Builders of machine tools, transfer lines and robots need an AC servo motor with absolute position feedback for medium axes. It replaces motors of the same rating on existing machines, so it must fit their mounting faces, cable sets and 200 V class amplifiers. The machine runs around the clock amid coolant spray, and a gearbox may wet the shaft passage with oil. After a power cut the axis must know its position, turns included; the amplifier supplies 5 V and a 3.6 V back-up battery. Slow feeds must run smoothly.

The maker builds motion components on its own lines. Like others in the trade, it has press, moulding, machining, casting, fabrication, winding, finishing and electronics shops, and suppliers of standard parts, castings, forgings, magnets, glass and cable.

| Need | Target or limit |
|---|---|
| Output | 1.5 kW at 2000 r/min; 3000 r/min at most |
| Torque | 7.16 N m rated, 21.6 N m peak |
| Supply at rated load | three-phase, 122 V, 9 A; 27 A peak |
| Load at shaft tip | 980 N across, 490 N along |
| Cogging | under 1% of rated torque |
| Position | 16,384 counts a turn, absolute |
| Mass | 10 kg at most |
| Length behind flange face | 190 mm at most |
| Height above axis, transport caps on | 135 mm at most |
| Protection | IP65, except the shaft passage |
| Surroundings | air to 40 °C, on a metal plate 250 mm square |
| Volume | 20,000 a year |

Fixed interfaces:

| Face | Size |
|---|---|
| Flange | 130 mm square; pilot 110 h7, 3 mm high; four 9 mm holes on a 145 mm circle |
| Shaft end | plain, 24 h6, 55 mm out, 50 mm usable |
| Power connector | MIL-DTL-5015, insert 22-23, pointing up |
| Signal connector | MIL-DTL-5015, insert 20-29, pointing up |

The designer's answer:

**What the ratings ask**

1500 W at 209 rad/s is 7.16 N m, so 9 A must give at least 0.80 N m/A at the shaft. The shaft load is the hard mechanical case. With bearing centres 14 and 121 mm behind the flange face, 980 N at the tip puts 980 × 176/107 = 1,610 N on the front bearing and 630 N on the rear one. Heat leaves mainly through the skin and the flange.

**A wide, short core**

The flange allows 130 mm across the flats. I use a 122 mm stator with a 79 mm bore, 75 mm long. A 105 mm core would leave a thicker housing, but at equal loading torque goes with diameter squared times length. It would need 101 mm of stack and bring the motor to 196 mm behind the flange, over the limit.

Twelve teeth each carry their own coil. A distributed winding would span about 37 mm at each end and lengthen each turn from 200 to about 260 mm. Its higher winding factor would win back most of that copper loss, but its end turns cross and need more length. Each coil has 24 turns of two 1.0 mm strands, and four in series make a phase. At 115 °C that is about 0.29 Ω, so copper loss is 3 × 9² × 0.29 = 70 W.

Two strands cannot be wound neatly through a 1.6 mm slot mouth. The stamped 0.5 mm sheets are therefore twelve segments joined by eleven thin hinges. The stack opens for winding, then closes and is laser welded. Moulded PPS caps cover the tooth ends, and folded 0.2 mm PEN film lines the slots. In the 124 middle sheets the iron stands 0.8 mm further into the slot, flush with the caps' channels, so heat passes through film and not through an air space. Thirteen sheets at each end have wider slots for those channels.

**Eight poles without a ripple**

Eight poles and twelve teeth cog every 15°. Two rows of magnets, 7.5° apart, oppose each other's main ripple. Skewing the stack would do the same but twist the slots, which straight caps and liners could not fit. The keyway in the sintered core lies 3.75° off a pole, so one core turned end for end serves both rows.

With an estimated 1.31 mWb a pole and a winding factor of 0.837, torque is 1.5 × √2 × 4 × 96 × 0.837 × 0.00131 = 0.89 N m/A, or 8.0 N m at 9 A. That leaves 0.9 N m for iron loss and drag.

The magnets are bonded and wrapped in 0.35 mm of glass tape. At 3000 r/min a 23 g magnet pulls outward with about 82 N. Eight of them load the band to 8 × 82/2π = 104 N over 13 mm², or 8 MPa. The rotor runs with 0.75 mm of air around it.

**A housing that grips the stator**

The frame is a 6063-T6 extrusion, bored and shrunk on 0.2 mm tight. A die-cast sleeve 111.5 mm long would lose 1.9 mm of wall to 1° of draft, and only 4.1 mm is available at the middle of each flat. Steel would add about 1.7 kg and bring the motor to 10.7 kg.

Aluminium grows away from steel by 11.5 millionths per kelvin, so the grip is gone only 0.2/(122 × 11.5e-6) = 143 K above room temperature. A pin clocks the stack during fitting; friction carries the torque: at a coefficient of 0.1, 21.6 N m needs 0.12 MPa of pressure, and the grip left at 101 °C gives about 3.

Both end brackets are A380 die castings, turned where they locate. Four M5 × 125 bolts run through the rear bracket and frame into the front bracket, with 7.5 mm of thread engaged. At peak torque each resists 21.6/(4 × 0.0685) = 79 N, carried by clamping friction, about 0.1 × 5,000 N.

**Shaft and bearings**

The shaft is C45. Its worst section is the 24 mm seat where it meets the shoulder: 980 N × 50 mm gives 36 MPa in bending.

A sealed 6206 at the front takes axial load both ways, held by a shoulder and a circlip on the shaft and by a screwed ring in the bracket. The ring's screws enter from the front. Socket heads behind a 4 mm ring would reach 30 mm from the flange face, and the rotor starts at 29. A sealed 6204 at the rear slides against a 130 N wave spring, because over 80 K the housing outgrows the shaft by 0.1 mm between the bearings.

**An encoder with its own bearings**

One count is 0.022°. A glass disc read at 17.5 mm radius and centred to 0.005 mm errs by up to 0.016°. It runs 0.2 mm from a fixed slit mask. On the motor shaft itself, heat would move it by 0.13 mm, most of that gap. The encoder is therefore a separate unit on two preloaded 688 bearings.

A PPS Oldham slider drives it and takes up offset. A steel leaf in each pocket pushes the tang against one flank with about 7 N, which removes backlash. A magnet on the encoder shaft's end lets two low-power sensors count turns on the battery.

**Leads and sealing**

Three phase leads drop from the power box through a grommet to a keyed plug lying flat on the winding board. The mated plug is 19 mm long, and only 8.9 mm is free under the power connector's solder cups. To stand it there, with 7.2 mm for the leads' bend, would raise the capped connector from 121.5 to about 139 mm. The earth lead has its own screw on a bare spot of the frame. Six encoder wires loop in the cover's neck, so the cover can be held aside while they are plugged in.

O-rings seal the frame and encoder joints, and flat gaskets the box, cover and connectors. A lip seal faces the machine's oil.

**Assembly and service**

1. Stack, cap, line and wind the stator; close and weld it; solder on the winding board; varnish.
2. Shrink the frame over it. Fit grommet, box and wired power connector, and seat the phase plug through the open rear end.
3. Press cores and rear bearing on the shaft, with magnets, band and balancing putty between. Press on the front bracket with its bearing, then fit circlip and seal.
4. Guide the rotor in from the front, add the rear bracket and tighten the bolts.
5. Set the slider on its tang and fit the finished encoder with four M4 screws.

Notches in the cover's flange leave those four screws in reach, so the encoder changes as a unit. Its zero is then stored again.

**Check against the brief**

| Target | Verdict |
|---|---|
| 1.5 kW, 7.16 N m | to be tested; 8.0 N m before iron loss and drag |
| 21.6 N m peak | to be tested; estimate 22.4, a thin margin |
| 3000 r/min | to be tested; the winding then makes about 162 V, so light load only |
| 122 V, 9 A | missed cold by an estimated 1 V; about 116 V warm, to be tested; 23 turns would cure it but leave about 22.4 × 23/24 = 21.5 N m peak |
| 980 N and 490 N | met for strength: 36 MPa in the shaft, × 3 for the notch at its 0.3 mm corner = 108 MPa, against about 250 for C45 in rotating bending; 123 N per retainer screw, of about 5,000; bearing life is short, see below |
| Cogging under 1% | to be tested; estimate 0.7% |
| 16,384 counts, absolute | met in resolution, 2^14 = 16,384; accuracy, and the turn count through a power cut, to be tested |
| 10 kg | met, 9.0 kg |
| 190 mm long, 135 mm high | met, 170.1 and 121.5 mm |
| IP65 | to be tested, with the lip seal under oil |
| 40 °C air | missed by the encoder's connector, the NBR seals and, under overload, by the winding board and its plug, see below; the rest to be tested; estimates 101 °C frame, 115 °C winding |
| Fixed interfaces | met, with a 109.98 mm pilot and 23.99 mm shaft, if hubs in use clear the 0.3 mm corner radius at the shaft's shoulder, which must be checked. A relief there would leave 48 of the 50 mm usable, so the seat is ground right up to the shoulder, 55 − 5 = 50 mm from the tip. Contact layout and encoder protocol have to be checked against those in use |
| 20,000 a year | processes and tooling suit it; not costed |

Weak spots, none of them settled yet:

- With both shaft loads at full value, and the axial one pulling the same way as the spring, the front bearing carries 0.56 × 1,610 + 1.7 × (490 + 130) = 1,960 N equivalent. At a 19.5 kN rating that is about 8,000 h at 2000 r/min, under a year around the clock. Unless the real loads are lighter, a 6306 must replace it (26.7 kN, about 20,000 h). It doesn't fit as drawn: 3 mm wider, it would bring the screwed ring up against the rotor, 29 mm from the flange face. The front end must be redrawn longer, for which 190 − 170.1 = 19.9 mm is free.
- PET film would hold the winding to about 130 °C, although the wire bears 155 °C. No temperature sensor is fitted, so the amplifier's overload trip must protect it, and amplifiers in use may trip too late for PET. The film is therefore PEN, good for 155 °C. The phase leads are insulated with FEP, to match. The FR4 winding board, the phase plug and its socket don't match: a laminate and a connector pair good for 155 °C must replace them. Which laminate also bears the soldering of the coils' tails, and whether such a pair fits the board, have to be worked out. Still to be shown is that these amplifiers trip before 155 °C.
- NBR seals on a 101 °C frame are past their continuous limit of about 100 °C. They must become HNBR, good for about 150 °C.
- Such a frame also burns at a touch. The warning label and the manual say so and call for a perforated guard on the machine where hands can reach, 30 mm off so that air rises freely behind it. The heat test must be run with one on, to show that the seals stay within their limit.
- The encoder's board may reach 96 °C and needs parts rated for 125 °C, which its JST GH connector is not. One that is must replace it; whether it fits the board has to be worked out.
- The shrink fit stresses the frame to as much as 0.2/122 × 69,000 = 113 MPa on average, and more in the thin flats. 6063-T6 yields from about 170 MPa, so the peak in the flats and at the holes has to be worked out, and first frames measured.
- Unplugging the encoder cable loses the turn count, and the axis must be homed again, which the manual must say.

To the buyer: the model that follows doesn't yet have a winding board and phase plug good for 155 °C or an encoder connector good for 125 °C, nor HNBR seals. These hold up its release, as do the front bearing's life and the frame's stress. Will your amplifiers give the motor 123 V until it is warm? How long do both shaft loads act in full, and which contact layout and encoder protocol do you use?

design.py (build123d, millimetres) builds the pieces and their assembly, and ends with product, the parts list, where each made piece names the folder of its shop programs. Its other words: bodies: what moves as one, the first standing still; joins: how the copies of a body hold; joints: a tree, each at 0 in the pose drawn; cables: drawn only; order: each copy with the way it comes from, and how far; show: about six seconds of the product at work; stands: false if it is held, hung or bolted down; mounted: what a wall, door or bench holds; in_place: wound, tied or threaded where it sits; yearly: how many are made in a year; spec: the ratings, loads, sizes and flows of such a product; drives: what moves each axis; tools: tool points with their payload. Part 1 of 3:

FILE: design.py
"""AC servo motor, 1.5 kW at 2000 r/min, 130 mm flange, with an absolute optical encoder."""

import math

from build123d import *


# Pieces on the motor's axis are built along z, with y up. Housings and the shaft share one
# origin, the middle of the flange face; their z sizes are stations from there.

# Standard 130 mm servo flange: pilot 110 h7, four M8 holes on a 145 circle, shaft end 24 h6 x 50
SIDE = 130
AXIS_HEIGHT = SIDE / 2
FLANGE_T, FLANGE_CORNER_D, FLANGE_BLEND = 12, 165, 1
PILOT_D, PILOT_H, PILOT_RELIEF = 110, 3, (0.9, 0.25)  # the undercut lets a sharp-edged bore seat on the flange
MOUNT_PCD, MOUNT_HOLE_D = 145, 9
SHAFT_D, SHAFT_OUT, SHAFT_USABLE, SHAFT_CORNER_R = 24, 55, 50, 0.3  # ground up to the shoulder, as a relief would cost usable length
PILOT_R, SHAFT_R = (PILOT_D - 0.02) / 2, (SHAFT_D - 0.01) / 2  # within h7 and h6
POCKET_DEPTH, POCKET_PIN_D, POCKET_PINS = 8, 4, [(60, 47), (47, 60)]
FLAT_POCKET_AT, FLAT_POCKET, FLAT_POCKET_DEPTH = 60, (19, 4), 5
FLANGE_POCKETS = [[(12, 58.5, 1.5), (32, 50, 30), (42, 42.5, 1.8), (42, 62, 2.5), (12, 62, 1.5)],
                  [(58.5, 12, 1.5), (62, 12, 1.5), (62, 29, 1.5), (51.5, 29, 1.5)],
                  [(51, 32, 1.5), (60, 43, 1.5), (43, 43, 1.5)]]

# Making
STOCK = 0.5  # on cast faces that are machined
DRAFT_OUT, DRAFT_IN, ROOT_R = 1.5, 3, 0.6
LEAD_IN = 0.5
PITCH = {2: 0.4, 3: 0.5, 4: 0.7, 5: 0.8}
CLEARANCE = {2: 2.2, 3: 3.4, 4: 4.5, 5: 5.5}

# Frame
FRAME_FRONT, FRAME_REAR = 15, 126.5
FLAT_W, RECESS_R, EDGE_R = 85, 13, 1
GROOVE_W, GROOVE_AT = 3, (21, 27)  # on all four flats
GROOVE_DEPTH = 2.5
BOLT_PCD, BOLT_ANGLE = 137, 30
BOLT_WAY_D, BOLT_TAP = 6, 8.8
EXTRUDED_BORE = 119
FRONT_BORE, REAR_BORE = 120.5, 122.5
FRONT_BORE_SWELL = 0.06  # bored this much under size, as the stator's shrink fit opens it
FRONT_BORE_CUT = FRONT_BORE - FRONT_BORE_SWELL
SPIGOT_L, SPIGOT_PLAY, SPIGOT_WALL = 6, 0.02, 3.5  # H7/js6
CORD, CORD_GROOVE_W, CORD_GROOVE_DEPTH = 1.5, 2.15, 1.15  # O-rings
LEAD_SLOT_AT, LEAD_SLOT = 114, (19, 9.5)
PIN_AT, PIN_D, PIN_L, PIN_NOTCH = 100, 4, 6, (4.2, 2.2)  # the stator's notch runs onto this pin, which clocks it
PIN_PROUD, PIN_SEAT, PIN_PORT_D = 2.2, (4.2, 2.6), 3.2  # like pins clock both brackets and the encoder

# Stator: 12 teeth
TEETH = 12
STATOR_D, AIR_BORE = 122, 79
STATOR_GRIP = 0.2  # the frame is shrunk on at 180 C; at 100 C it still grips by 0.09, and would let go at 164 C
STATOR_BORE = STATOR_D - STATOR_GRIP
STACK_FRONT, STACK_L, SHEET = 29, 75, 0.5
STACK_REAR = STACK_FRONT + STACK_L
SHEETS, END_SHEETS = round(STACK_L / SHEET), 13
TOOTH_W, SHOE_TIP, SHOE_BACK, YOKE_AT, SLOT_MOUTH = 10, 39.6, 41.5, 54, 1.6  # of the end sheets, on which the end caps sit
HALF_PITCH = 180 / TEETH
SEAM_SLOPE = math.tan(math.radians(HALF_PITCH))
SEAM = [(54.7, 0), (56.6, 0), (57, 0.8), (57.9, 0.8), (58.3, 0), (59.5, 0)]  # tongue and groove
OPEN_SEAM = [(59.4, -0.6), (63, -0.6), (63, 0.6), (59.4, 0.6)]  # here the ring opens for winding
SEAM_GAP, HINGE_AT, HINGE_HOLE_D, WELD_GROOVE_R = 0.02, 59.7, 1.2, 1.5
INTERLOCK_AT, INTERLOCK_D, INTERLOCK_H = 56.8, 2, 0.25
LINER_T, LINER_L, LINER_LEAN, LINER_WINGS = 0.8, 6, 0.06, (10.3, 13.4)
SADDLE_H, CHEEK_H, CHEEK_LAP = 2, 9.5, 0.7
FILM_T, FILM_R, FILM_PLAY, FILM_LAP, FILM_OUT = 0.2, 0.2, 0.04, 3, 6
FILM_BACK_L = STACK_L + 0.6  # along the tooth it ends where the wire turns over the saddle
COIL_BUILD, COIL_ROWS, PHASE_GAP = 6.5, 8, 0.5
COIL_START, COIL_FINISH, TAIL_D, TAIL_HOLE_D, TAIL_PROUD = (51, -10), (51, 10), 2.3, 2.6, 1.3

# Connection board on the rear cheeks, and the plug of the phase leads
WINDING_BOARD_AT, WINDING_BOARD_D, WINDING_BOARD_BORE, WINDING_BOARD_T = STACK_REAR + CHEEK_H, 110, 66, 1.6
WINDING_BOARD_BACK = WINDING_BOARD_AT + WINDING_BOARD_T
PLUG_NOTCH_W, PLUG_NOTCH_AT = 14.8, 50
PHASES, PHASE_PITCH, PHASE_PINS_AT, PHASE_HOLE_D = 3, 5, 36.5, 1.7
PLUG_W, PLUG_T, PLUG_WALL, PLUG_NOSE, PLUG_BODY, PHASE_MOUTH_AT = 14.6, 5.2, 0.7, 6, 7, 47

# Rotor: 8 poles in two staggered rows
POLES, STAGGER = 8, 7.5
CORE_SEAT_D, CORE_GRIP, CORE_D, CORE_L = 36, 0.04, 74.4, STACK_L / 2
MAGNET_AT, MAGNET_W, MAGNET_T, MAGNET_EDGE, MAGNET_L = 34, 24, 4.4, 1.5, 37.4
ROTOR_D = 77.5
KEY_W, KEY_H, KEY_L, KEY_SUNK, KEY_ROOM = 10, 8, 70, 5, 3.3  # DIN 6885 A
# The finished rotor is balanced to G2.5 in two planes, with putty in a groove of each core
BALANCE_GROOVE, BALANCE_ARC = [(24, 0), (29, 0), (28.5, 3), (24.5, 3)], 56

# Bearings (bore, outside, width, inner ring's outside), their seats and the seal
FRONT_BEARING, FRONT_BEARING_AT = (30, 62, 16, 40), 6
REAR_BEARING, REAR_BEARING_AT = (20, 47, 14, 28.6), 114
SMALL_BEARING, SMALL_BEARING_AT = (8, 16, 5, 10.6), 138.5
BEARING_GRIP, BEARING_PLAY, BOND_GAP = 0.01, 0.02, 0.03
FRONT_BEARING_END = FRONT_BEARING_AT + FRONT_BEARING[2]
REAR_BEARING_END = REAR_BEARING_AT + REAR_BEARING[2]
SEAL_D, SEAL_W, SEAL_LAND_D = 45, 7, 29.96
CIRCLIP_T, CIRCLIP_GROOVE_D, CIRCLIP_GROOVE_W = 1.5, 28.6, 1.6  # DIN 471
RETAINER_D, RETAINER_BORE, RETAINER_T, RETAINER_PCD, RETAINER_NIP = 80, 54, 4, 72, 0.2
SPRING_ROOM, SPRING_PRESS = 2, 0.3
REAR_SPRING, SMALL_SPRING = (43, 3.8, 0.46, 4), (14.3, 1.3, 0.18, 3)  # mean diameter, width, thickness, waves
SMALL_BEARING_PITCH = SMALL_BEARING[2] + SPRING_ROOM
SMALL_BEARING_END = SMALL_BEARING_AT + SMALL_BEARING_PITCH + SMALL_BEARING[2]
COLLAR_D, RELIEF_W, RELIEF_DEPTH = 40, 2, 0.3
FRONT_WEB, FRONT_RIBS, REAR_RIBS, RIB_T = 2, 8, 8, 3

# Rear bracket and encoder base
REAR_FACE, SEAM_W = 130.5, 0.6
BASE_SIDE, BASE_CORNER_D, BASE_T = 82, 100, 6
BASE_BACK = REAR_FACE + BASE_T
BASE_PCD = 90
BASE_PILOT_D, BASE_PILOT_H, BASE_SCREW_TAP = 68, 3.5, 7.3
DRUM_D, PLATFORM, PLATFORM_T = 74, 148.5, 3

# Encoder's inside
STUB_D, STUB_END, STUB_TANG, TANG_L, TANG_LEAD = 12, 131.5, 5, 3, 0.4
SPINDLE_FRONT, SPINDLE_TANG = 133.5, 3
COUPLING_AT, COUPLING_D, COUPLING_WEB, COUPLING_SLOT, COUPLING_WALL = (STUB_END + SPINDLE_FRONT) / 2, 19, 1.2, 3.1, 1.2
COUPLING_SIDES = [(STUB_TANG, -1, 0), (SPINDLE_TANG, 1, 90)]  # tang, end of the slider, angle
LEAF_L, LEAF_W, LEAF_T, LEAF_R, LEAF_ANGLE, LEAF_PRESS = 13, 3, 0.3, 3, 8, 0.3
LEAF_H = LEAF_L / 2 * math.tan(math.radians(LEAF_ANGLE)) + LEAF_T
CLIP_GROOVE_D, CLIP_T = 6, 0.7  # DIN 6799
HUB_D, HUB_T, DISC_AT, DISC_D, DISC_BORE, DISC_T = 20, 1.2, 153.4, 42, 10, 1
DISC_PILOT_D = DISC_BORE - 0.3  # room to centre the tracks to 0.005 under the microscope before the glue is cured
TRACK_R = 17.5
RETICLE, RETICLE_T, RETICLE_GAP = (5, 16), 0.7, 0.2
RETICLE_AT, RETICLE_POSTS, RETICLE_POST_D = DISC_AT - RETICLE_GAP - RETICLE_T, [(TRACK_R, 6.5), (TRACK_R, -6.5)], 4.2
TURN_MAGNET_D, TURN_MAGNET_T, TURN_MAGNET_SUNK, TURN_SENSOR_AT = 6, 2.5, 1, 4.2
DETECTOR_AT, DETECTOR_T, DETECTOR_EDGE, DETECTOR_R, DETECTOR_W = PLATFORM + 1, 1, 13, 29, 38
DETECTOR_HOLES = [(20, 15), (20, -15)]  # outside the disc, so that the board can be trimmed on a live signal
LINK_AT, LINK_PINS, LINK_PITCH = (24.5, 8.5), 6, 1.27
RING_D, RING_WALL, RING_H, HOLDER_L = 64, 2, 12, 5.3
POST_R, POST_ANGLE, POSTS = 27, 60, 3
POST_SEAT_D, POST_SEAT_DEPTH = 6, 1
BOARD_AT, BOARD_D, BOARD_T = PLATFORM + RING_H, 66, 1.6
SOCKET_AT, SOCKET_PITCH, HARNESS_WIRES = -18, 1.25, 6
EMITTER_PITCH, EMITTER_D, EMITTER_RIM_D = 2.54, 4.7, 5.4  # TO-46

# Encoder cover
GASKET_T, GASKET_SET = 1, 0.8  # as cut and as clamped
COVER_FRONT, COVER_END = BASE_BACK + GASKET_SET, 170
COVER_D, COVER_SIDE, COVER_CORNER_D, COVER_FLANGE_T, COVER_RIM_R, NOTCH_W = 79, 81, 99, 7.5, 3, 9.5
COVER_BORE, COVER_FLOOR = 74.4, COVER_END - 2.5
COVER_ROOM = [(COVER_BORE / 2, COVER_FRONT), (COVER_BORE / 2 - 1, COVER_FLOOR, 1.5), (0, COVER_FLOOR)]
COVER_SCREW_AT, COVER_SCREW_SUNK, COVER_SCREW_TAP = (35.6, 23), 3, 5
NECK_W, NECK_TOP, NECK_FRONT, NECK_UNDER = 39.6, 58, 131, 41.5
NECK_HOLE_AT, NECK_HOLE_D = (15.5, 46), 3.4

# Power box, built upright about its receptacle's axis
BOX_FRONT, BOX_NOSE, BOX_REAR, BOX_W, BOX_TOP = -30.5, -25.5, 21.8, 43, 88
BOX_GAP = 0.4
BOX_FOOT = SIDE / 2 + BOX_GAP
BOX_H = BOX_TOP - BOX_FOOT
BOX_FLOOR, BOX_ROOM = 3, 37.5
BOX_SCREW_AT, BOX_PAD_D, BOX_WINDOW = (8.2, 14), 6.4, (-15.5, 18)  # window: front, width
EARTH_AT, EARTH_SPOT_D, EARTH_SPOT_L, EARTH_SEAT = (0, -12), 9.525, 6, SIDE / 2 - 0.2  # milled bare on the frame
LUG_T, LUG_L, LUG_ANGLE = 0.8, 9.5, 125
BOX_GASKET_T, BOX_GASKET_SET, BOX_LIP = 2, 1.6, 0.9  # as cut and as clamped, in a recess of the foot
BOX_RECESS = BOX_GASKET_SET - BOX_GAP
EAR_L, EAR_T = LEAD_SLOT[0] + 3, BOX_GASKET_SET - 0.1  # the grommet's ears, which the box holds down

# Receptacles to MIL-DTL-5015: shell 22 (1 3/8-18 UNEF) and shell 20 (1 1/4-18 UNEF)
POWER_AT, POWER_TOP, POWER_THREAD, POWER_FLANGE, POWER_FLANGE_T, POWER_HOLES = 101.5, 111, 34.9, 41.3, 3, 31.75
SIGNAL_AT, SIGNAL_TOP, SIGNAL_THREAD, SIGNAL_FLANGE, SIGNAL_FLANGE_T, SIGNAL_HOLES = 150.5, 81.5, 31.75, 38.1, 2.5, 29.36
THREAD_PITCH = 25.4 / 18
SHELL_GASKET_T, SHELL_GASKET_SET, SHELL_SCREW_TAP = 1, 0.8, 7
SHELL_BACK, CUP_L = 8, 3.5
POWER_SEAT, SIGNAL_SEAT = BOX_TOP + SHELL_GASKET_SET, NECK_TOP + SHELL_GASKET_SET
CAP_H, CAP_ON, CAP_WALL, CAP_RIM, CAP_GRIP = 14.5, 4, 1.25, 1.8, 0.3  # the caps sit part way on, and can be pushed home

# Leads. Both receptacles are wired on the bench, with plugs and a ring lug on their leads.
LEAD_D, WIRE_D = 2.4, 0.9
LEAD_BEND_R, LEAD_LANE = 3 * LEAD_D, LEAD_SLOT_AT + 2.3
# The earth lead loops round the box, so that the receptacle lies aside while the lug is screwed down: radius, angle, height
EARTH_LOOP = [(11.5, 175, 67), (14.5, 155, 70.5), (15, 130, 75.5), (14, 95, 78.5), (12.5, 55, 79), (17, -5, 76.5)]
# The encoder's wires cross the main board and loop in the neck, so that the cover can be held off while they are plugged in:
# station, height, and how far they have fanned out toward their contacts
HARNESS_LOOP = [(163.4, 33.5, 0.15), (160, 37, 0.35), (153, 37.8, 0.7), (145, 37.8, 0.95), (142.7, 38.7, 1), (141.8, 40.9, 1), (142.7, 43.1, 1), (145, 44, 1)]

# Labels: width, height
LABEL_T = 0.1
RATING_LABEL, RATING_LABEL_AT = (30, 24), 69.5
APPROVAL_LABEL, APPROVAL_LABEL_AT = (42, 13), 24
WARNING_LABEL, WARNING_LABEL_AT = (22, 19), 3

# Washers captive under a screw's head, by kind and thread, from the work up: (across, thick)
SPRUNG, LOCKED, TOOTHED, SEALING = "spring and plain washers", "spring washer", "toothed washer", "bonded sealing washer"
WASHERS = {SPRUNG: {3: [(7, 0.5), (5.9, 0.7)], 4: [(8, 0.8), (7.6, 1)], 5: [(10, 0.8), (9.2, 1.2)]},
           LOCKED: {3: [(5.9, 0.7)], 4: [(7.6, 1)]},
           TOOTHED: {3: [(6, 0.4)]},
           SEALING: {3: [(7, 2)], 4: [(8.6, 1)]}}
SOCKET_HEADS = {2: (3.8, 1.5), 3: (5.5, 2.5), 4: (7, 3), 5: (8.5, 4)}  # ISO 4762: head, key
PAN_HEADS = {3: (5.6, 2.4), 4: (8, 3.1)}  # ISO 7045: across, high
# Screws with captive washers: thread, length, washers
BODY_BOLT, BASE_SCREW, POWER_SCREW, BOARD_SCREW = (5, 125, SPRUNG), (4, 14, SPRUNG), (3, 12, SEALING), (3, 20, SPRUNG)
SIGNAL_SCREW, BOX_SCREW, EARTH_SCREW, RETAINER_SCREW = (3, 10, LOCKED), (3, 8, TOOTHED), (4, 6, LOCKED), (4, 25, SEALING)

LOW = (Align.CENTER, Align.CENTER, Align.MIN)
HIGH = (Align.CENTER, Align.CENTER, Align.MAX)


def circle_of(diameter, count, start=0):
    return [polar(diameter / 2, start + 360 * k / count) for k in range(count)]


def corners_of(width, height):
    return [(a * width / 2, b * height / 2) for a, b in ((1, 1), (-1, 1), (-1, -1), (1, -1))]


def turned(point, angle):
    """A point (x, y, ...) turned about the origin."""
    cos, sin = polar(1, angle)
    return (point[0] * cos - point[1] * sin, point[0] * sin + point[1] * cos, *point[2:])


TOOTH_ANGLES = [360 * k / TEETH for k in range(TEETH)]
HINGES = circle_of(2 * HINGE_AT, TEETH, HALF_PITCH)[1:]
WELD_GROOVES = circle_of(STATOR_D, TEETH, 90)[1:]
NOTCH = [(x, STATOR_D / 2 + y, 0.3) for x, y in corners_of(PIN_NOTCH[0], 2 * PIN_NOTCH[1])]
INTERLOCKS = circle_of(2 * INTERLOCK_AT, TEETH)
TAIL_HOLES = [[turned(tail, angle) for tail in (COIL_START, COIL_FINISH)] for angle in TOOTH_ANGLES]
PHASE_HOLES = [(PHASE_PITCH * (1 - k), PHASE_PINS_AT) for k in range(PHASES)]
BOLTS = circle_of(BOLT_PCD, 4, BOLT_ANGLE)
FRAME_PIN, *SPARE_WAYS = circle_of(BOLT_PCD, 4, -BOLT_ANGLE)
BASE_PIN = (COVER_SCREW_AT[0], -COVER_SCREW_AT[1])
BOX_SCREWS = corners_of(2 * BOX_SCREW_AT[0], 2 * BOX_SCREW_AT[1])
MOUNT_HOLES = circle_of(MOUNT_PCD, 4, 45)
RETAINER_HOLES = circle_of(RETAINER_PCD, 4, 45)
BASE_HOLES = circle_of(BASE_PCD, 4, 45)
COVER_HOLES = [turned(COVER_SCREW_AT, 90 * k) for k in range(4)]
POST_HOLES = circle_of(2 * POST_R, POSTS, POST_ANGLE)
SEATED_POSTS = POST_HOLES[:2]
LINK_HOLES = [(LINK_AT[0], LINK_AT[1] + LINK_PITCH * ((LINK_PINS - 1) / 2 - k)) for k in range(LINK_PINS)]
EMITTER_HOLES = [(TRACK_R + side * EMITTER_PITCH / 2, 0) for side in (-1, 1)]
POWER_CONTACTS = [*circle_of(16.5, 7, 180 - 360 / 7), (0, 0)]  # insert 22-23
SIGNAL_CONTACTS = [*circle_of(19, 12, 15), *circle_of(8.5, 5, 36)]  # insert 20-29

# Turned contours (r, z), each in the order in which it is cut
FRONT_SPIGOT_R, REAR_SPIGOT_R = (FRONT_BORE - SPIGOT_PLAY) / 2, (REAR_BORE - SPIGOT_PLAY) / 2
FRONT_SPIGOT_END, REAR_SPIGOT_END = FRAME_FRONT + SPIGOT_L, FRAME_REAR - SPIGOT_L
FRONT_CORD_AT, REAR_CORD_AT = FRAME_FRONT + SPIGOT_L / 2, FRAME_REAR - SPIGOT_L / 2
FRONT_HUB_END = FRONT_BEARING_END - RETAINER_NIP
SPRING_FLOOR = REAR_BEARING_END + SPRING_ROOM
BASE_PILOT_R, BASE_PILOT_END = (BASE_PILOT_D - SPIGOT_PLAY) / 2, REAR_FACE + BASE_PILOT_H


def boss_contour(inner, radius, end, root, outer):
    """End face, lead-in, diameter and shoulder of a spigot."""
    way = math.copysign(LEAD_IN, root - end)
    return [(inner, end), (radius - LEAD_IN, end), (radius, end + way), (radius, root), (outer, root)]


def seat_contour(outer, radius, mouth, floor, inner):
    """Mouth, lead-in, bore and floor of a seat."""
    way = math.copysign(LEAD_IN, floor - mouth)
    return [(outer, mouth), (radius + LEAD_IN, mouth), (radius, mouth + way), (radius, floor), (inner, floor)]


FRONT_SPIGOT = boss_contour(55, FRONT_SPIGOT_R, FRONT_SPIGOT_END, FRAME_FRONT, 79)
FRONT_SEAT = seat_contour(42, FRONT_BEARING[1] / 2, FRONT_HUB_END, FRONT_BEARING_AT, 19.5)
FRONT_PILOT = [(49, -PILOT_H), (PILOT_R - LEAD_IN, -PILOT_H), (PILOT_R, LEAD_IN - PILOT_H), (PILOT_R, -PILOT_RELIEF[0]),
               (PILOT_R - PILOT_RELIEF[1], -PILOT_RELIEF[1]), (PILOT_R - PILOT_RELIEF[1], 0), (84, 0)]
SEAL_SEAT = seat_contour(28, SEAL_D / 2, -PILOT_H, SEAL_W - PILOT_H, 19.5)
REAR_SPIGOT = boss_contour(56, REAR_SPIGOT_R, REAR_SPIGOT_END, FRAME_REAR, 79)
REAR_SEAT = seat_contour(29, (REAR_BEARING[1] + BEARING_PLAY) / 2, REAR_BEARING_AT, SPRING_FLOOR, 17)
REAR_PILOT = boss_contour(29, BASE_PILOT_R, BASE_PILOT_END, REAR_FACE, 53)
BASE_SEAT = [(51, REAR_FACE), (BASE_PILOT_D / 2 + CORD_GROOVE_W, REAR_FACE), (BASE_PILOT_D / 2 + CORD_GROOVE_W, REAR_FACE + CORD_GROOVE_DEPTH),
             (BASE_PILOT_D / 2 + 0.3, REAR_FACE + CORD_GROOVE_DEPTH), (BASE_PILOT_D / 2, REAR_FACE + CORD_GROOVE_DEPTH + 0.3),
             (BASE_PILOT_D / 2, BASE_PILOT_END + 0.5), (32, BASE_PILOT_END + 0.5)]
SMALL_SEAT = seat_contour(12.5, (SMALL_BEARING[1] + BOND_GAP) / 2, SMALL_BEARING_AT, SMALL_BEARING_END, 6)
BASE_DRUM = [(DRUM_D / 2 - 2, PLATFORM + 0.5), (DRUM_D / 2 - 0.7, PLATFORM - 0.8), (DRUM_D / 2 - 0.7, BASE_BACK + 3.5),
             (DRUM_D / 2, BASE_BACK + 2.5), (DRUM_D / 2, BASE_BACK), (51, BASE_BACK)]
FRAME_BORE = [(REAR_BORE / 2 + 0.5, FRAME_REAR), (REAR_BORE / 2, FRAME_REAR - 1.4), (REAR_BORE / 2, STACK_REAR + 2), (STATOR_BORE / 2, STACK_REAR),
              (STATOR_BORE / 2, STACK_FRONT), (FRONT_BORE_CUT / 2, STACK_FRONT), (FRONT_BORE_CUT / 2, FRAME_FRONT + 1.4), (FRONT_BORE_CUT / 2 + 0.5, FRAME_FRONT)]

FRONT_JOURNAL_R, REAR_JOURNAL_R = (FRONT_BEARING[0] + BEARING_GRIP) / 2, (REAR_BEARING[0] + BEARING_GRIP) / 2
CORE_SEAT_R, SHAFT_SHOULDER = (CORE_SEAT_D + CORE_GRIP) / 2, SHAFT_USABLE - SHAFT_OUT
SHAFT_FRONT = [(SHAFT_R - 1, -SHAFT_OUT), (SHAFT_R, 1 - SHAFT_OUT), (SHAFT_R, SHAFT_SHOULDER, SHAFT_CORNER_R), (SEAL_LAND_D / 2 - 0.8, SHAFT_SHOULDER),
               (SEAL_LAND_D / 2, SHAFT_SHOULDER + 1.8), (SEAL_LAND_D / 2, FRONT_BEARING_AT - 1), (FRONT_JOURNAL_R, FRONT_BEARING_AT - 0.5),
               (FRONT_JOURNAL_R, FRONT_BEARING_END), (18.5, FRONT_BEARING_END), (18.5, 25.5), (COLLAR_D / 2, 27), (COLLAR_D / 2, STACK_FRONT)]
SHAFT_REAR = [(STUB_D / 2 - 0.5, STUB_END), (STUB_D / 2, STUB_END - 0.5), (STUB_D / 2, REAR_BEARING_END), (REAR_JOURNAL_R - 0.5, REAR_BEARING_END),
              (REAR_JOURNAL_R, REAR_BEARING_END - 1), (REAR_JOURNAL_R, REAR_BEARING_AT), (13, REAR_BEARING_AT), (13, STACK_REAR),
              (CORE_SEAT_R - 0.5, STACK_REAR), (CORE_SEAT_R, STACK_REAR - 2), (CORE_SEAT_R, STACK_FRONT), (COLLAR_D / 2, STACK_FRONT)]
# Grooves: radius of the floor, and the two flanks
FRONT_GROOVES = [(CIRCLIP_GROOVE_D / 2, FRONT_BEARING_AT - CIRCLIP_GROOVE_W, FRONT_BEARING_AT),
                 (FRONT_BEARING[0] / 2 - RELIEF_DEPTH, FRONT_BEARING_END - RELIEF_W, FRONT_BEARING_END)]
REAR_GROOVES = [(REAR_BEARING[0] / 2 - RELIEF_DEPTH, REAR_BEARING_AT, REAR_BEARING_AT + RELIEF_W),
                (CORE_SEAT_D / 2 - RELIEF_DEPTH, STACK_FRONT, STACK_FRONT + RELIEF_W)]
FRONT_CORD_GROOVE = (FRONT_BORE / 2 - CORD_GROOVE_DEPTH, FRONT_CORD_AT - CORD_GROOVE_W / 2, FRONT_CORD_AT + CORD_GROOVE_W / 2)
REAR_CORD_GROOVE = (REAR_BORE / 2 - CORD_GROOVE_DEPTH, REAR_CORD_AT - CORD_GROOVE_W / 2, REAR_CORD_AT + CORD_GROOVE_W / 2)
FRONT_CENTRE_D, REAR_CENTRE_D = 6, 3  # 60 degree centres
KEY_AT = STACK_FRONT + STACK_L / 2
SPINDLE_R, SPINDLE_END = (SMALL_BEARING[0] - BOND_GAP) / 2, DISC_AT + DISC_T + 0.5
SPINDLE_STEM = [(SPINDLE_R - 0.5, SPINDLE_FRONT), (SPINDLE_R, SPINDLE_FRONT + 0.5), (SPINDLE_R, SMALL_BEARING_END), (5, SMALL_BEARING_END),
                (5, DISC_AT - HUB_T), (HUB_D / 2, DISC_AT - HUB_T), (HUB_D / 2, DISC_AT)]
SPINDLE_HUB = [(DISC_PILOT_D / 2 - 0.3, SPINDLE_END), (DISC_PILOT_D / 2, SPINDLE_END - 0.3), (DISC_PILOT_D / 2, DISC_AT), (HUB_D / 2, DISC_AT)]
TURN_MAGNET_SEAT_D = TURN_MAGNET_D + 0.1
CLIP_GROOVE = (CLIP_GROOVE_D / 2, SMALL_BEARING_AT - CLIP_T - 0.05, SMALL_BEARING_AT)


# ---------------------------------------------------------------- sketches and cutters

def figure(points, plane=Plane.XY):
    """A closed figure through (x, y), or (x, y, radius) at a rounded corner."""
    area = sum(a[0] * b[1] - a[1] * b[0] for a, b in zip(points, points[1:] + points[:1]))
    with BuildSketch() as sketch:
        Polygon(*[p[:2] for p in (points if area > 0 else points[::-1])], align=None)
        for x, y, radius in (p for p in points if len(p) == 3):
            fillet(sketch.vertices().sort_by_distance((x, y, 0))[0], radius)
    return plane * sketch.sketch


def half_section(points):
    """A half section (r, z), to be revolved about z."""
    return figure(points, Plane.XZ)


def turned_off(contour, beyond):
    """The section between a turned contour and the station beyond its face."""
    return half_section([*contour, (contour[-1][0], beyond), (contour[0][0], beyond)])


def groove_section(groove):
    floor, first, second = groove
    return half_section([(floor, first), (floor + 5, first), (floor + 5, second), (floor, second)])


def body_outline(inset=0.0):
    """Four flats, with the corners recessed for the mounting bolts."""
    with BuildSketch() as sketch:
        Rectangle(SIDE - 2 * inset, FLAT_W - 2 * inset)
        Rectangle(FLAT_W - 2 * inset, SIDE - 2 * inset)
        corners = sketch.vertices().sort_by_distance((0, 0, 0))
        fillet(corners[:4], RECESS_R + inset)
        fillet(sketch.vertices().sort_by_distance((0, 0, 0))[-8:], EDGE_R)
    return sketch.sketch


def clipped_square(side, corner_d, edge_r):
    """A square whose corners end on a circle."""
    with BuildSketch() as sketch:
        Rectangle(side, side)
        Circle(corner_d / 2, mode=Mode.INTERSECT)
        fillet(sketch.vertices(), edge_r)
    return sketch.sketch


def tapped_hole(size, depth):
    """A blind thread from z = 0 down, with the tap's run-out and the drill's point."""
    core, end = (size - PITCH[size]) / 2, depth + 1.5 * PITCH[size]
    with BuildPart() as hole:
        revolve(half_section([(0, 0), (size / 2, 0), (size / 2, -depth), (core, -depth), (core, -end), (0, -end - 0.6 * core)]), Axis.Z)
    return hole.part


def drilled_hole(diameter, depth):
    """A blind hole from z = 0 down, with the drill's point."""
    with BuildPart() as hole:
        revolve(half_section([(0, 0), (diameter / 2, 0), (diameter / 2, -depth), (0, -depth - 0.3 * diameter)]), Axis.Z)
    return hole.part


def pin_seat():
    """The flat-bottomed hole, from z = 0 down, that a clocking pin slips into."""
    with BuildPart() as hole:
        Cylinder(PIN_SEAT[0] / 2, PIN_SEAT[1], align=HIGH)
    return hole.part


def tang_flats(width, end, way):
    """What is milled off both sides of a shaft's end to leave a chamfered tang, whose flanks face x."""
    flat = [(width / 2 - TANG_LEAD, end), (width / 2, end + way * TANG_LEAD), (width / 2, end + way * TANG_L), (STUB_D, end + way * TANG_L), (STUB_D, end)]
    with BuildPart() as flats:
        for side in (-1, 1):
            extrude(figure([(side * x, z) for x, z in flat], Plane.XZ), STUB_D, both=True)
    return flats.part


def post(diameter, height, draft):
    """A drafted boss or core pin that stands on z = 0; a negative height hangs from there."""
    tip = diameter / 2 - abs(height) * math.tan(math.radians(draft))
    with BuildPart() as pin:
        revolve(half_section([(0, 0), (diameter / 2, 0), (tip, height), (0, height)]), Axis.Z)
    return pin.part


def root_edge(casting, station):
    """The circle where a spigot stands on the face at a station."""
    return casting.edges().filter_by_position(Axis.Z, station - 0.01, station + 0.01).sort_by(SortBy.LENGTH)[-1]


def rib(inner, outer, root, inner_top, outer_top):
    """A drafted rib along x that stands on the station root; its crest may slope."""
    with BuildPart() as blade:
        for radius, top in ((inner, inner_top), (outer, outer_top)):
            crest = RIB_T / 2 - abs(top - root) * math.tan(math.radians(DRAFT_IN))
            add(figure([(-RIB_T / 2, root), (RIB_T / 2, root), (crest, top), (-crest, top)], Plane.YZ.offset(radius)).face())
        loft()
    return blade.part


# ---------------------------------------------------------------- housing

def flange_pockets():
    """The pockets that keep one quarter of the flange from freezing last."""
    with BuildPart() as pockets:
        for outline in FLANGE_POCKETS:
            extrude(figure(outline, Plane.XY.offset(-STOCK)), POCKET_DEPTH + STOCK, taper=3.5)
        with Locations(*[(x, y, -STOCK) for x, y in POCKET_PINS]):
            add(post(POCKET_PIN_D, POCKET_DEPTH + STOCK, DRAFT_IN))
        with BuildSketch(Plane.XY.offset(-STOCK)):
            with Locations((FLAT_POCKET_AT, 0)):
                SlotOverall(*FLAT_POCKET, rotation=90)
        extrude(amount=FLAT_POCKET_DEPTH + STOCK, taper=3.5)
        fillet(pockets.edges().filter_by(Plane.XY).filter_by_position(Axis.Z, 0, FLANGE_T), ROOT_R)
    return pockets.part


def front_casting():
    """Flange, pilot, bearing hub and spigot, parted at the flange face."""
    with BuildPart() as casting:
        with Locations((0, 0, FLANGE_T)):
            Cylinder(FLANGE_CORNER_D, FLANGE_T + STOCK, align=HIGH)
        extrude(Plane.XY.offset(FLANGE_T) * body_outline(0.4), FRAME_FRONT + STOCK - FLANGE_T, taper=5)
        fillet(casting.edges().filter_by_position(Axis.Z, FLANGE_T - 0.01, FLANGE_T + 0.01).filter_by(lambda e: e.length < SIDE), FLANGE_BLEND)
        extrude(Plane.XY.offset(-STOCK) * clipped_square(SIDE, FLANGE_CORNER_D, 3), FRAME_FRONT + 2 * STOCK, taper=1, mode=Mode.INTERSECT)
        with Locations((0, 0, -STOCK)):
            add(post(PILOT_D + 2 * STOCK + 0.3, -PILOT_H, DRAFT_IN))
        with Locations((0, 0, FRAME_FRONT + STOCK)):
            add(post(FRONT_BORE + 2 * STOCK + 0.4, SPIGOT_L, 2))
        fillet([root_edge(casting.part, station) for station in (-STOCK, FRAME_FRONT + STOCK)], ROOT_R)
        with Locations((0, 0, FRONT_BEARING_AT)):
            add(post(71, FRONT_HUB_END + STOCK - FRONT_BEARING_AT, 2))
        # Room for the end turns, recess inside the pilot, and the cored bores
        spigot_in = FRONT_BORE / 2 - SPIGOT_WALL
        revolve(half_section([(35.4, FRONT_BEARING_AT, 1.5), (spigot_in - 0.5, FRONT_BEARING_AT, 2), (spigot_in + 0.5, 23), (34.5, 23)]), Axis.Z, mode=Mode.SUBTRACT)
        revolve(half_section([(26, -4), (51, -4), (50.4, FRONT_WEB, 1.5), (26.6, FRONT_WEB, 1.5)]), Axis.Z, mode=Mode.SUBTRACT)
        revolve(half_section([(0, -4), (22.1, -4), (21.6, 3.5, 0.8), (20.5, 3.5), (20.7, 6.5), (29.9, 6.5, 0.8), (30.6, 23), (0, 23)]), Axis.Z, mode=Mode.SUBTRACT)
        with PolarLocations(0, FRONT_RIBS):
            add(rib(33, spigot_in + 1, FRONT_BEARING_AT - 1, 17, 13))
        fillet(casting.edges(Select.NEW), ROOT_R)
        with Locations(*[(x, y, FRONT_BEARING_AT - 1) for x, y in RETAINER_HOLES]):
            add(post(10.4, FRONT_HUB_END + STOCK - FRONT_BEARING_AT + 1, 2.5))
        # Cores for the pockets and the holes
        with BuildPart(mode=Mode.SUBTRACT):
            with PolarLocations(0, 4):
                add(flange_pockets())
            with Locations(*[(x, y, FLANGE_T) for x, y in MOUNT_HOLES]):
                add(post(MOUNT_HOLE_D - STOCK, -FLANGE_T - STOCK, DRAFT_IN))
            with Locations(*[(x, y, FRAME_FRONT + STOCK) for x, y in BOLTS]):
                add(post(3.9, -BOLT_TAP, DRAFT_IN))
            with Locations(*[(x, y, FRONT_HUB_END + STOCK) for x, y in RETAINER_HOLES]):
                add(post(4.2, -12, DRAFT_IN))
    return casting.part


def make_front_bracket():
    with BuildPart() as bracket:
        add(front_casting())
        with BuildPart(mode=Mode.SUBTRACT):
            for contour, beyond in ((FRONT_SPIGOT, 25), (FRONT_SEAT, 25), (FRONT_PILOT, -5), (SEAL_SEAT, -5)):
                revolve(turned_off(contour, beyond), Axis.Z)
            revolve(groove_section(FRONT_CORD_GROOVE), Axis.Z)
        with Locations(*MOUNT_HOLES):
            Hole(MOUNT_HOLE_D / 2)
        with Locations(*[(x, y, FRAME_FRONT) for x, y in BOLTS]):
            add(tapped_hole(5, BOLT_TAP), mode=Mode.SUBTRACT)
        with Locations(*RETAINER_HOLES):
            Hole(CLEARANCE[4] / 2)
        with Locations((*FRAME_PIN, FRAME_FRONT)):
            add(pin_seat(), mode=Mode.SUBTRACT)
    return bracket.part


def frame_profile():
    """The extruded section; it has a bolt way in seven of its eight lobes, and a port for the clocking pins in the last."""
    with BuildSketch() as profile:
        add(body_outline())
        with PolarLocations(SIDE / 2, 4):
            with Locations(*[(0, side * at) for at in GROOVE_AT for side in (-1, 1)]):
                RectangleRounded(2 * GROOVE_DEPTH, GROOVE_W, 0.5, mode=Mode.SUBTRACT)
        Circle(EXTRUDED_BORE / 2, mode=Mode.SUBTRACT)
        with Locations(*BOLTS, *SPARE_WAYS):
            Circle(BOLT_WAY_D / 2, mode=Mode.SUBTRACT)
        with Locations(FRAME_PIN):
            Circle(PIN_PORT_D / 2, mode=Mode.SUBTRACT)
    return profile.sketch


def make_frame():
    top = Plane(origin=(0, SIDE / 2, POWER_AT), x_dir=(0, 0, 1), z_dir=(0, 1, 0))
    with BuildPart() as frame:
        extrude(Plane.XY.offset(FRAME_FRONT) * frame_profile(), FRAME_REAR - FRAME_FRONT)
        revolve(half_section([*FRAME_BORE, (0, FRAME_FRONT), (0, FRAME_REAR)]), Axis.Z, mode=Mode.SUBTRACT)
        with BuildSketch(top):
            with Locations((LEAD_SLOT_AT - POWER_AT, 0)):
                SlotOverall(*LEAD_SLOT, rotation=90)
            with Locations((PIN_AT - POWER_AT, 0)):
                Circle(PIN_D / 2)
            with Locations(*BOX_SCREWS):
                Circle(3 / 2)  # M3
            with Locations(EARTH_AT):
                Circle(4 / 2)  # M4
        extrude(amount=-10, mode=Mode.SUBTRACT)
        with BuildSketch(top):
            with Locations(Location(EARTH_AT, LUG_ANGLE) * Location((EARTH_SPOT_L / 2, 0))):
                SlotCenterToCenter(EARTH_SPOT_L, EARTH_SPOT_D)
        extrude(amount=EARTH_SEAT - SIDE / 2, mode=Mode.SUBTRACT)
        with Locations((*FRAME_PIN, FRAME_REAR), Location((*FRAME_PIN, FRAME_FRONT), (180, 0, 0))):
            add(drilled_hole(PIN_D, PIN_L - PIN_PROUD), mode=Mode.SUBTRACT)
    return frame.part


def rear_casting():
    """End plate with spigot, bearing hub and the encoder's pilot, parted at the seam."""
    seam, spigot_in = FRAME_REAR + SEAM_W, REAR_BORE / 2 - SPIGOT_WALL
    with BuildPart() as casting:
        extrude(Plane.XY.offset(seam) * body_outline(), REAR_FACE - seam, taper=2)
        fillet(casting.edges().group_by(Axis.Z)[-1], 0.8)
        extrude(Plane.XY.offset(seam) * body_outline(SEAM_W), -SEAM_W - STOCK, taper=5)
        revolve(half_section([(0, REAR_FACE), (52, REAR_FACE), (51.5, REAR_FACE + STOCK), (BASE_PILOT_R + 0.7, REAR_FACE + STOCK, 0.8),
                              (BASE_PILOT_R + 0.4, BASE_PILOT_END + STOCK), (0, BASE_PILOT_END + STOCK)]), Axis.Z)
        with Locations((0, 0, FRAME_REAR - STOCK)):
            add(post(REAR_BORE + 2 * STOCK + 0.4, -SPIGOT_L, 2))
            add(post(56, REAR_BEARING_AT - FRAME_REAR, 2))
        fillet(root_edge(casting.part, FRAME_REAR - STOCK), ROOT_R)
        # Room for the connection board, the hollow of the pilot, and the cored bores
        revolve(half_section([(28, FRAME_REAR, 1.5), (spigot_in - 0.3, FRAME_REAR, 1.5), (spigot_in + 0.7, 113), (27.2, 113)]), Axis.Z, mode=Mode.SUBTRACT)
        revolve(half_section([(0, 113), (23.1, 113), (22.4, SPRING_FLOOR - STOCK, 0.8), (18, SPRING_FLOOR - STOCK), (17.9, SPRING_FLOOR + 0.7, 0.8), (11, SPRING_FLOOR + 0.7),
                              (11.2, 133.2), (26.5, 133.2, 1), (26.8, REAR_FACE, 1), (30.5, REAR_FACE, 1), (30.9, 135), (0, 135)]), Axis.Z, mode=Mode.SUBTRACT)
        with PolarLocations(0, REAR_RIBS, 22.5):
            add(rib(26, 42, FRAME_REAR + 1, 117, FRAME_REAR - 1))
        fillet(casting.edges(Select.NEW), ROOT_R)
        with Locations(*[(x, y, FRAME_REAR + 1) for x, y in BASE_HOLES]):
            add(post(9, -7.3, DRAFT_IN))
        fillet(casting.edges(Select.NEW), ROOT_R)
    return casting.part


def make_rear_bracket():
    with BuildPart() as bracket:
        add(rear_casting())
        with BuildPart(mode=Mode.SUBTRACT):
            for contour, beyond in ((REAR_SPIGOT, 112), (REAR_SEAT, 112), (REAR_PILOT, 136)):
                revolve(turned_off(contour, beyond), Axis.Z)
            revolve(groove_section(REAR_CORD_GROOVE), Axis.Z)
        with Locations(*[(x, y, REAR_FACE) for x, y in BOLTS]):
            Hole(CLEARANCE[5] / 2)
        with Locations(*[(x, y, REAR_FACE) for x, y in BASE_HOLES]):
            add(tapped_hole(4, BASE_SCREW_TAP), mode=Mode.SUBTRACT)
        with Locations((*BASE_PIN, REAR_FACE), Location((*FRAME_PIN, FRAME_REAR), (180, 0, 0))):
            add(pin_seat(), mode=Mode.SUBTRACT)
    return bracket.part


def make_bearing_retainer():
    with BuildPart() as retainer:
        with BuildSketch():
            Circle(RETAINER_D / 2)
            Circle(RETAINER_BORE / 2, mode=Mode.SUBTRACT)
            with Locations(*RETAINER_HOLES):
                Circle(4 / 2, mode=Mode.SUBTRACT)  # M4
        extrude(amount=RETAINER_T)
    return retainer.part


# ---------------------------------------------------------------- stator

def slot_outline(step):
    """One slot, about the seam between two teeth, which lies along x; shoe, tooth and yoke stand into it by step."""
    lip = lambda u: (u, u * SEAM_SLOPE - SLOT_MOUTH / 2)
    shoe, tooth, yoke = SHOE_BACK + step, TOOTH_W / 2 + step, YOKE_AT - step
    flank = [lip(AIR_BORE / 2 - 3), (*lip(SHOE_TIP), 0.3), (shoe, tooth, 0.4), (yoke, tooth, 0.4)]
    flank = [turned(point, -HALF_PITCH) for point in flank]
    return [*flank, (math.hypot(yoke, yoke * SEAM_SLOPE), 0), *[(x, -y, *radius) for x, y, *radius in flank[::-1]]]


def stator_sheet(step):
    """Twelve segments that meet in tongue and groove and hang together by eleven hinges at the rim."""
    cut = lambda line: figure([*[(r, y - SEAM_GAP / 2) for r, y in line], *[(r, y + SEAM_GAP / 2) for r, y in line[::-1]]])
    with BuildPart() as lamination:
        with BuildSketch():
            Circle(STATOR_D / 2)
            Circle(AIR_BORE / 2, mode=Mode.SUBTRACT)
            with PolarLocations(0, TEETH, HALF_PITCH):
                add(figure(slot_outline(step)), mode=Mode.SUBTRACT)
                add(cut(SEAM), mode=Mode.SUBTRACT)
            add(figure(OPEN_SEAM), rotation=HALF_PITCH, mode=Mode.SUBTRACT)
            with Locations(*HINGES):
                Circle(HINGE_HOLE_D / 2, mode=Mode.SUBTRACT)
            with Locations(*WELD_GROOVES):
                Circle(WELD_GROOVE_R, mode=Mode.SUBTRACT)
            add(figure(NOTCH), mode=Mode.SUBTRACT)
        extrude(amount=SHEET)
        # Half-sheared pegs, by which the die stacks the sheets
        with Locations(*[(x, y, SHEET) for x, y in INTERLOCKS]):
            Cylinder(INTERLOCK_D / 2, INTERLOCK_H, align=LOW)
        with Locations(*INTERLOCKS):
            Cylinder(INTERLOCK_D / 2, INTERLOCK_H, align=LOW, mode=Mode.SUBTRACT)
    return lamination.part


def make_stator_lamination():
    """Between the end caps the iron is flush with their channels, so that the liners lie on it and pass the coils' heat."""
    return stator_sheet(LINER_T)


def make_end_lamination():
    """Its wider slots take the end caps' channels."""
    return stator_sheet(0)


def spring_pin():
    """A slotted spring pin, as its hole squeezes it; z = 0 is its outer end."""
    with BuildPart() as pin:
        Cylinder(PIN_D / 2 + 0.03, PIN_L, align=HIGH)
        chamfer(pin.edges().filter_by(GeomType.CIRCLE), 0.4)
        Hole(PIN_D / 2 - 0.8)
        Box(PIN_D, 0.4, PIN_L, align=(Align.MIN, Align.CENTER, Align.MAX), mode=Mode.SUBTRACT)
    return pin.part


def make_stator_pin():
    return spring_pin()


def make_clocking_pin():
    return spring_pin()


def liner_section(lean, side, z):
    """The channel that lines one flank of a tooth; it stands off the iron by lean."""
    inner, outer, flank = SHOE_BACK + lean, YOKE_AT - lean, TOOTH_W / 2 + lean
    short, long = LINER_WINGS[0] + lean, LINER_WINGS[1] + lean
    points = [(inner, flank + 0.3), (inner + 0.3, flank), (outer - 0.3, flank), (outer, flank + 0.3), (outer, long), (outer - LINER_T, long),
              (outer - LINER_T, flank + LINER_T), (inner + LINER_T, flank + LINER_T), (inner + LINER_T, short), (inner, short)]
    return figure([(u, side * v) for u, v in points], Plane.XY.offset(z))


def make_tooth_insulator():
    """An end cap for the tooth along x, whose short channels lap the slot liners: z = 0 lies on the end of the stack."""
    saddle = TOOTH_W / 2 + LINER_T
    with BuildPart() as insulator:
        for side in (-1, 1):
            loft([liner_section(LINER_LEAN, side, -LINER_L), liner_section(0, side, 0)], ruled=True)
        extrude(figure([(-saddle, 0), (saddle, 0), (saddle - 0.03, SADDLE_H, 1.7), (0.03 - saddle, SADDLE_H, 1.7)], Plane.YZ.offset(SHOE_BACK)), YOKE_AT - SHOE_BACK)
        # Cheeks that hold the end turns
        for first, second, half in ((SHOE_BACK - CHEEK_LAP, SHOE_BACK + LINER_T, LINER_WINGS[0]), (YOKE_AT - LINER_T, YOKE_AT + CHEEK_LAP, LINER_WINGS[1])):
            extrude(figure([(first, -half), (second, -half), (second, half), (first, half)]), CHEEK_H, taper=0.7)
    return insulator.part


def film_line():
    """The middle of a slot liner: lap, shoe, tooth, yoke, and the flap that closes it along the seam."""
    middle = LINER_T + LINER_LEAN + FILM_T / 2
    inner, outer, flank = SHOE_BACK + middle, YOKE_AT - middle, TOOTH_W / 2 + middle
    seam = lambda u, layer: (u, u * SEAM_SLOPE - (layer + 0.5) * (FILM_T + FILM_PLAY))
    return [seam(inner + FILM_LAP, 1), seam(inner, 1), (inner, flank), (outer, flank), seam(outer, 0), seam(SHOE_BACK, 0)]


def make_slot_liner():
    """One film wraps a coil's side all round and from end to end, against the iron and against the next phase."""
    line = film_line()
    with BuildPart() as liner:
        with BuildSketch():
            with BuildLine():
                FilletPolyline(*line, radius=FILM_R + FILM_T / 2)
            trace(line_width=FILM_T)
        extrude(amount=STACK_L / 2 + FILM_OUT, both=True)
        with Locations(*[(0, 0, side * (FILM_BACK_L / 2 + FILM_OUT)) for side in (-1, 1)]):
            Box(STATOR_D, 2 * (line[2][1] + FILM_R + 2 * FILM_T), 2 * FILM_OUT, mode=Mode.SUBTRACT)
    return liner.part

def make_coil():  # 24 turns of two strands, drawn as one body
    """The winding of the tooth along x, about the middle of the stack, with its two tails."""
    lining = LINER_T + LINER_LEAN + FILM_T + FILM_PLAY
    first, last = SHOE_BACK + lining, YOKE_AT - lining
    window_w, window_l = TOOTH_W + 2 * lining, STACK_L + 2 * SADDLE_H
    tail_h = CHEEK_H + WINDING_BOARD_T + TAIL_PROUD
    with BuildPart() as coil:
        for k in range(2 * COIL_ROWS + 1):
            u, dip = first + (last - first) * k / (2 * COIL_ROWS), 0.35 * (1 - k % 2)
            half = u * SEAM_SLOPE - PHASE_GAP - dip
            with BuildSketch(Plane.YZ.offset(u)):
                RectangleRounded(2 * half, window_l + 2 * (COIL_BUILD - dip), half - 4)
        loft(ruled=True)
        with BuildSketch(Plane.YZ.offset(first)):
            RectangleRounded(window_w, window_l, 1.7)
        extrude(amount=last - first, mode=Mode.SUBTRACT)
        with Locations(*[(u, v, STACK_L / 2 + SADDLE_H) for u, v in (COIL_START, COIL_FINISH)]):
            Cylinder(TAIL_D / 2, tail_h - SADDLE_H, align=LOW)
    return coil.part


def make_winding_board():
    """A ring that links the coils' tails into three phases and a star; its notch lets the plug in."""
    with BuildPart() as board:
        with BuildSketch():
            Circle(WINDING_BOARD_D / 2)
            Circle(WINDING_BOARD_BORE / 2, mode=Mode.SUBTRACT)
            with Locations((0, PLUG_NOTCH_AT + 5)):
                RectangleRounded(PLUG_NOTCH_W, 10, 1, mode=Mode.SUBTRACT)
            with Locations(*[at for pair in TAIL_HOLES for at in pair]):
                Circle(TAIL_HOLE_D / 2, mode=Mode.SUBTRACT)
            with Locations(*PHASE_HOLES):
                Circle(PHASE_HOLE_D / 2, mode=Mode.SUBTRACT)
        extrude(amount=WINDING_BOARD_T)
    return board.part


def plug_nose(play):
    """The section of the phase plug's nose, at the socket's mouth; one cut corner keys it."""
    half, low, high = PLUG_W / 2 - PLUG_WALL + play, PLUG_WALL - play, PLUG_T - PLUG_WALL + play
    return figure([(-half, low), (half, low), (half, high - 1.2), (half - 1.2, high), (-half, high)], Plane.XZ.offset(-PHASE_MOUTH_AT))


def make_phase_socket():
    """A right-angle header that lies on the connection board with its mouth toward y."""
    with BuildPart() as socket:
        with Locations((0, PHASE_PINS_AT - 1.5)):
            Box(PLUG_W, PHASE_MOUTH_AT - PHASE_PINS_AT + 1.5, PLUG_T, align=(Align.CENTER, Align.MIN, Align.MIN))
        extrude(plug_nose(0), PLUG_NOSE + 0.2, mode=Mode.SUBTRACT)
        with Locations(*PHASE_HOLES):
            Box(1.14, 1.14, WINDING_BOARD_T + TAIL_PROUD, align=HIGH)
    return socket.part


def make_phase_plug():  # its contacts and latch are left out
    with BuildPart() as plug:
        with Locations((0, PHASE_MOUTH_AT)):
            Box(PLUG_W, PLUG_BODY, PLUG_T, align=(Align.CENTER, Align.MIN, Align.MIN))
        chamfer(plug.edges().filter_by(Axis.Y), 0.5)
        extrude(plug_nose(0.02), PLUG_NOSE)
        chamfer(plug.edges().group_by(Axis.Y)[0], 0.3)
    return plug.part


# ---------------------------------------------------------------- rotor

def make_shaft():
    with BuildPart() as shaft:
        centre = lambda d, z, way: [(d / 2, z), (0, z + way * d / 2 / math.tan(math.radians(30)))]
        revolve(half_section([*centre(FRONT_CENTRE_D, -SHAFT_OUT, 1)[::-1], *SHAFT_FRONT, *SHAFT_REAR[-2::-1], *centre(REAR_CENTRE_D, STUB_END, -1)]), Axis.Z)
        for groove in FRONT_GROOVES + REAR_GROOVES:
            revolve(groove_section(groove), Axis.Z, mode=Mode.SUBTRACT)
        # Keyway that clocks the rotor cores, and the tang that drives the encoder
        with BuildSketch(Plane.YZ.offset(CORE_SEAT_D / 2 - KEY_SUNK)):
            with Locations((0, KEY_AT)):
                SlotOverall(KEY_L, KEY_W, rotation=90)
        extrude(amount=KEY_H, mode=Mode.SUBTRACT)
        add(tang_flats(STUB_TANG, STUB_END, -1), mode=Mode.SUBTRACT)
    return shaft.part


def core_outline():
    with BuildSketch() as outline:
        RegularPolygon(CORE_D / 2, POLES, major_radius=False)
        with PolarLocations(MAGNET_AT + MAGNET_T, POLES):
            RectangleRounded(2 * MAGNET_T, MAGNET_W + 0.2, 0.4, mode=Mode.SUBTRACT)
    return outline.sketch


def core_hole(diameter):
    """The bore; its keyway lies off a pole, so that a core turned end for end is staggered."""
    with BuildSketch() as hole:
        Circle(diameter / 2)
        with PolarLocations(CORE_SEAT_D / 2 + KEY_ROOM - KEY_H / 2, 1, STAGGER / 2):
            RectangleRounded(KEY_H, KEY_W + 0.05, 0.3)
    return hole.sketch


def make_rotor_core():
    with BuildPart() as core:
        extrude(core_outline(), CORE_L)
        extrude(core_hole(CORE_SEAT_D), CORE_L, mode=Mode.SUBTRACT)
        with Locations((0, 0, 0), Location((0, 0, CORE_L), (180, 0, 0))):
            Cone(CORE_SEAT_D / 2 + 1, CORE_SEAT_D / 2 - 1, 2, align=LOW, mode=Mode.SUBTRACT)
        revolve(half_section(BALANCE_GROOVE), Axis.Z, mode=Mode.SUBTRACT)
    return core.part


def make_balance_weight():
    """As much putty as the keyways call for; the balancing machine gives each rotor its own amount and angle."""
    with BuildPart() as weight:
        revolve(half_section(BALANCE_GROOVE).rotate(Axis.Z, -BALANCE_ARC / 2), Axis.Z, BALANCE_ARC)
    return weight.part


def make_magnet():
    with BuildPart() as magnet:
        with BuildSketch():
            with BuildLine():
                Polyline((MAGNET_EDGE, -MAGNET_W / 2), (0, -MAGNET_W / 2), (0, MAGNET_W / 2), (MAGNET_EDGE, MAGNET_W / 2))
                ThreePointArc((MAGNET_EDGE, MAGNET_W / 2), (MAGNET_T, 0), (MAGNET_EDGE, -MAGNET_W / 2))
            make_face()
        extrude(amount=MAGNET_L / 2, both=True)
        chamfer(magnet.edges().filter_by(Axis.Z).group_by(Axis.X)[0], 0.3)
    return magnet.part


def make_magnet_band():  # its turns of tape are drawn as one tube
    with BuildPart() as band:
        Cylinder(ROTOR_D / 2, STACK_L, align=LOW)
        Hole(MAGNET_AT + MAGNET_T)
    return band.part


def make_key():
    with BuildPart() as key:
        with BuildSketch(Plane.YZ):
            SlotOverall(KEY_L, KEY_W, rotation=90)
        extrude(amount=KEY_H)
        chamfer(key.edges().group_by(Axis.X)[0] + key.edges().group_by(Axis.X)[-1], 0.4)
    return key.part


# ---------------------------------------------------------------- bearings and seals

def ball_row(sizes, play=0.0):  # balls and cage as one body
    """The ring that the balls sweep; it runs in the inner ring's raceway."""
    bore, outside, width, _ = sizes
    with BuildPart() as row:
        with Locations((0, 0, width / 2)):
            Torus((bore + outside) / 4, 0.15 * (outside - bore) + play)
    return row.part


def inner_ring(sizes):
    bore, _, width, land = sizes
    edge = width / 20
    with BuildPart() as ring:
        revolve(half_section([(bore / 2 + edge, 0), (land / 2, 0), (land / 2, width), (bore / 2 + edge, width), (bore / 2, width - edge), (bore / 2, edge)]), Axis.Z)
        add(ball_row(sizes, 0.02), mode=Mode.SUBTRACT)
    return ring.part


def outer_ring(sizes):
    """The outer ring with its balls and both seals, which lie a little below its faces."""
    _, outside, width, land = sizes
    edge, lip, rim, sunk = width / 20, land / 2 + 0.3, 0.435 * outside, 0.2
    with BuildPart() as ring:
        revolve(half_section([(lip, sunk), (rim, sunk), (rim, 0), (outside / 2 - edge, 0), (outside / 2, edge), (outside / 2, width - edge),
                              (outside / 2 - edge, width), (rim, width), (rim, width - sunk), (lip, width - sunk)]), Axis.Z)
        add(ball_row(sizes))
    return ring.part


def make_front_bearing_inner():
    return inner_ring(FRONT_BEARING)


def make_front_bearing_outer():
    return outer_ring(FRONT_BEARING)


def make_rear_bearing_inner():
    return inner_ring(REAR_BEARING)


def make_rear_bearing_outer():
    return outer_ring(REAR_BEARING)


def make_encoder_bearing_inner():
    return inner_ring(SMALL_BEARING)


def make_encoder_bearing_outer():
    return outer_ring(SMALL_BEARING)
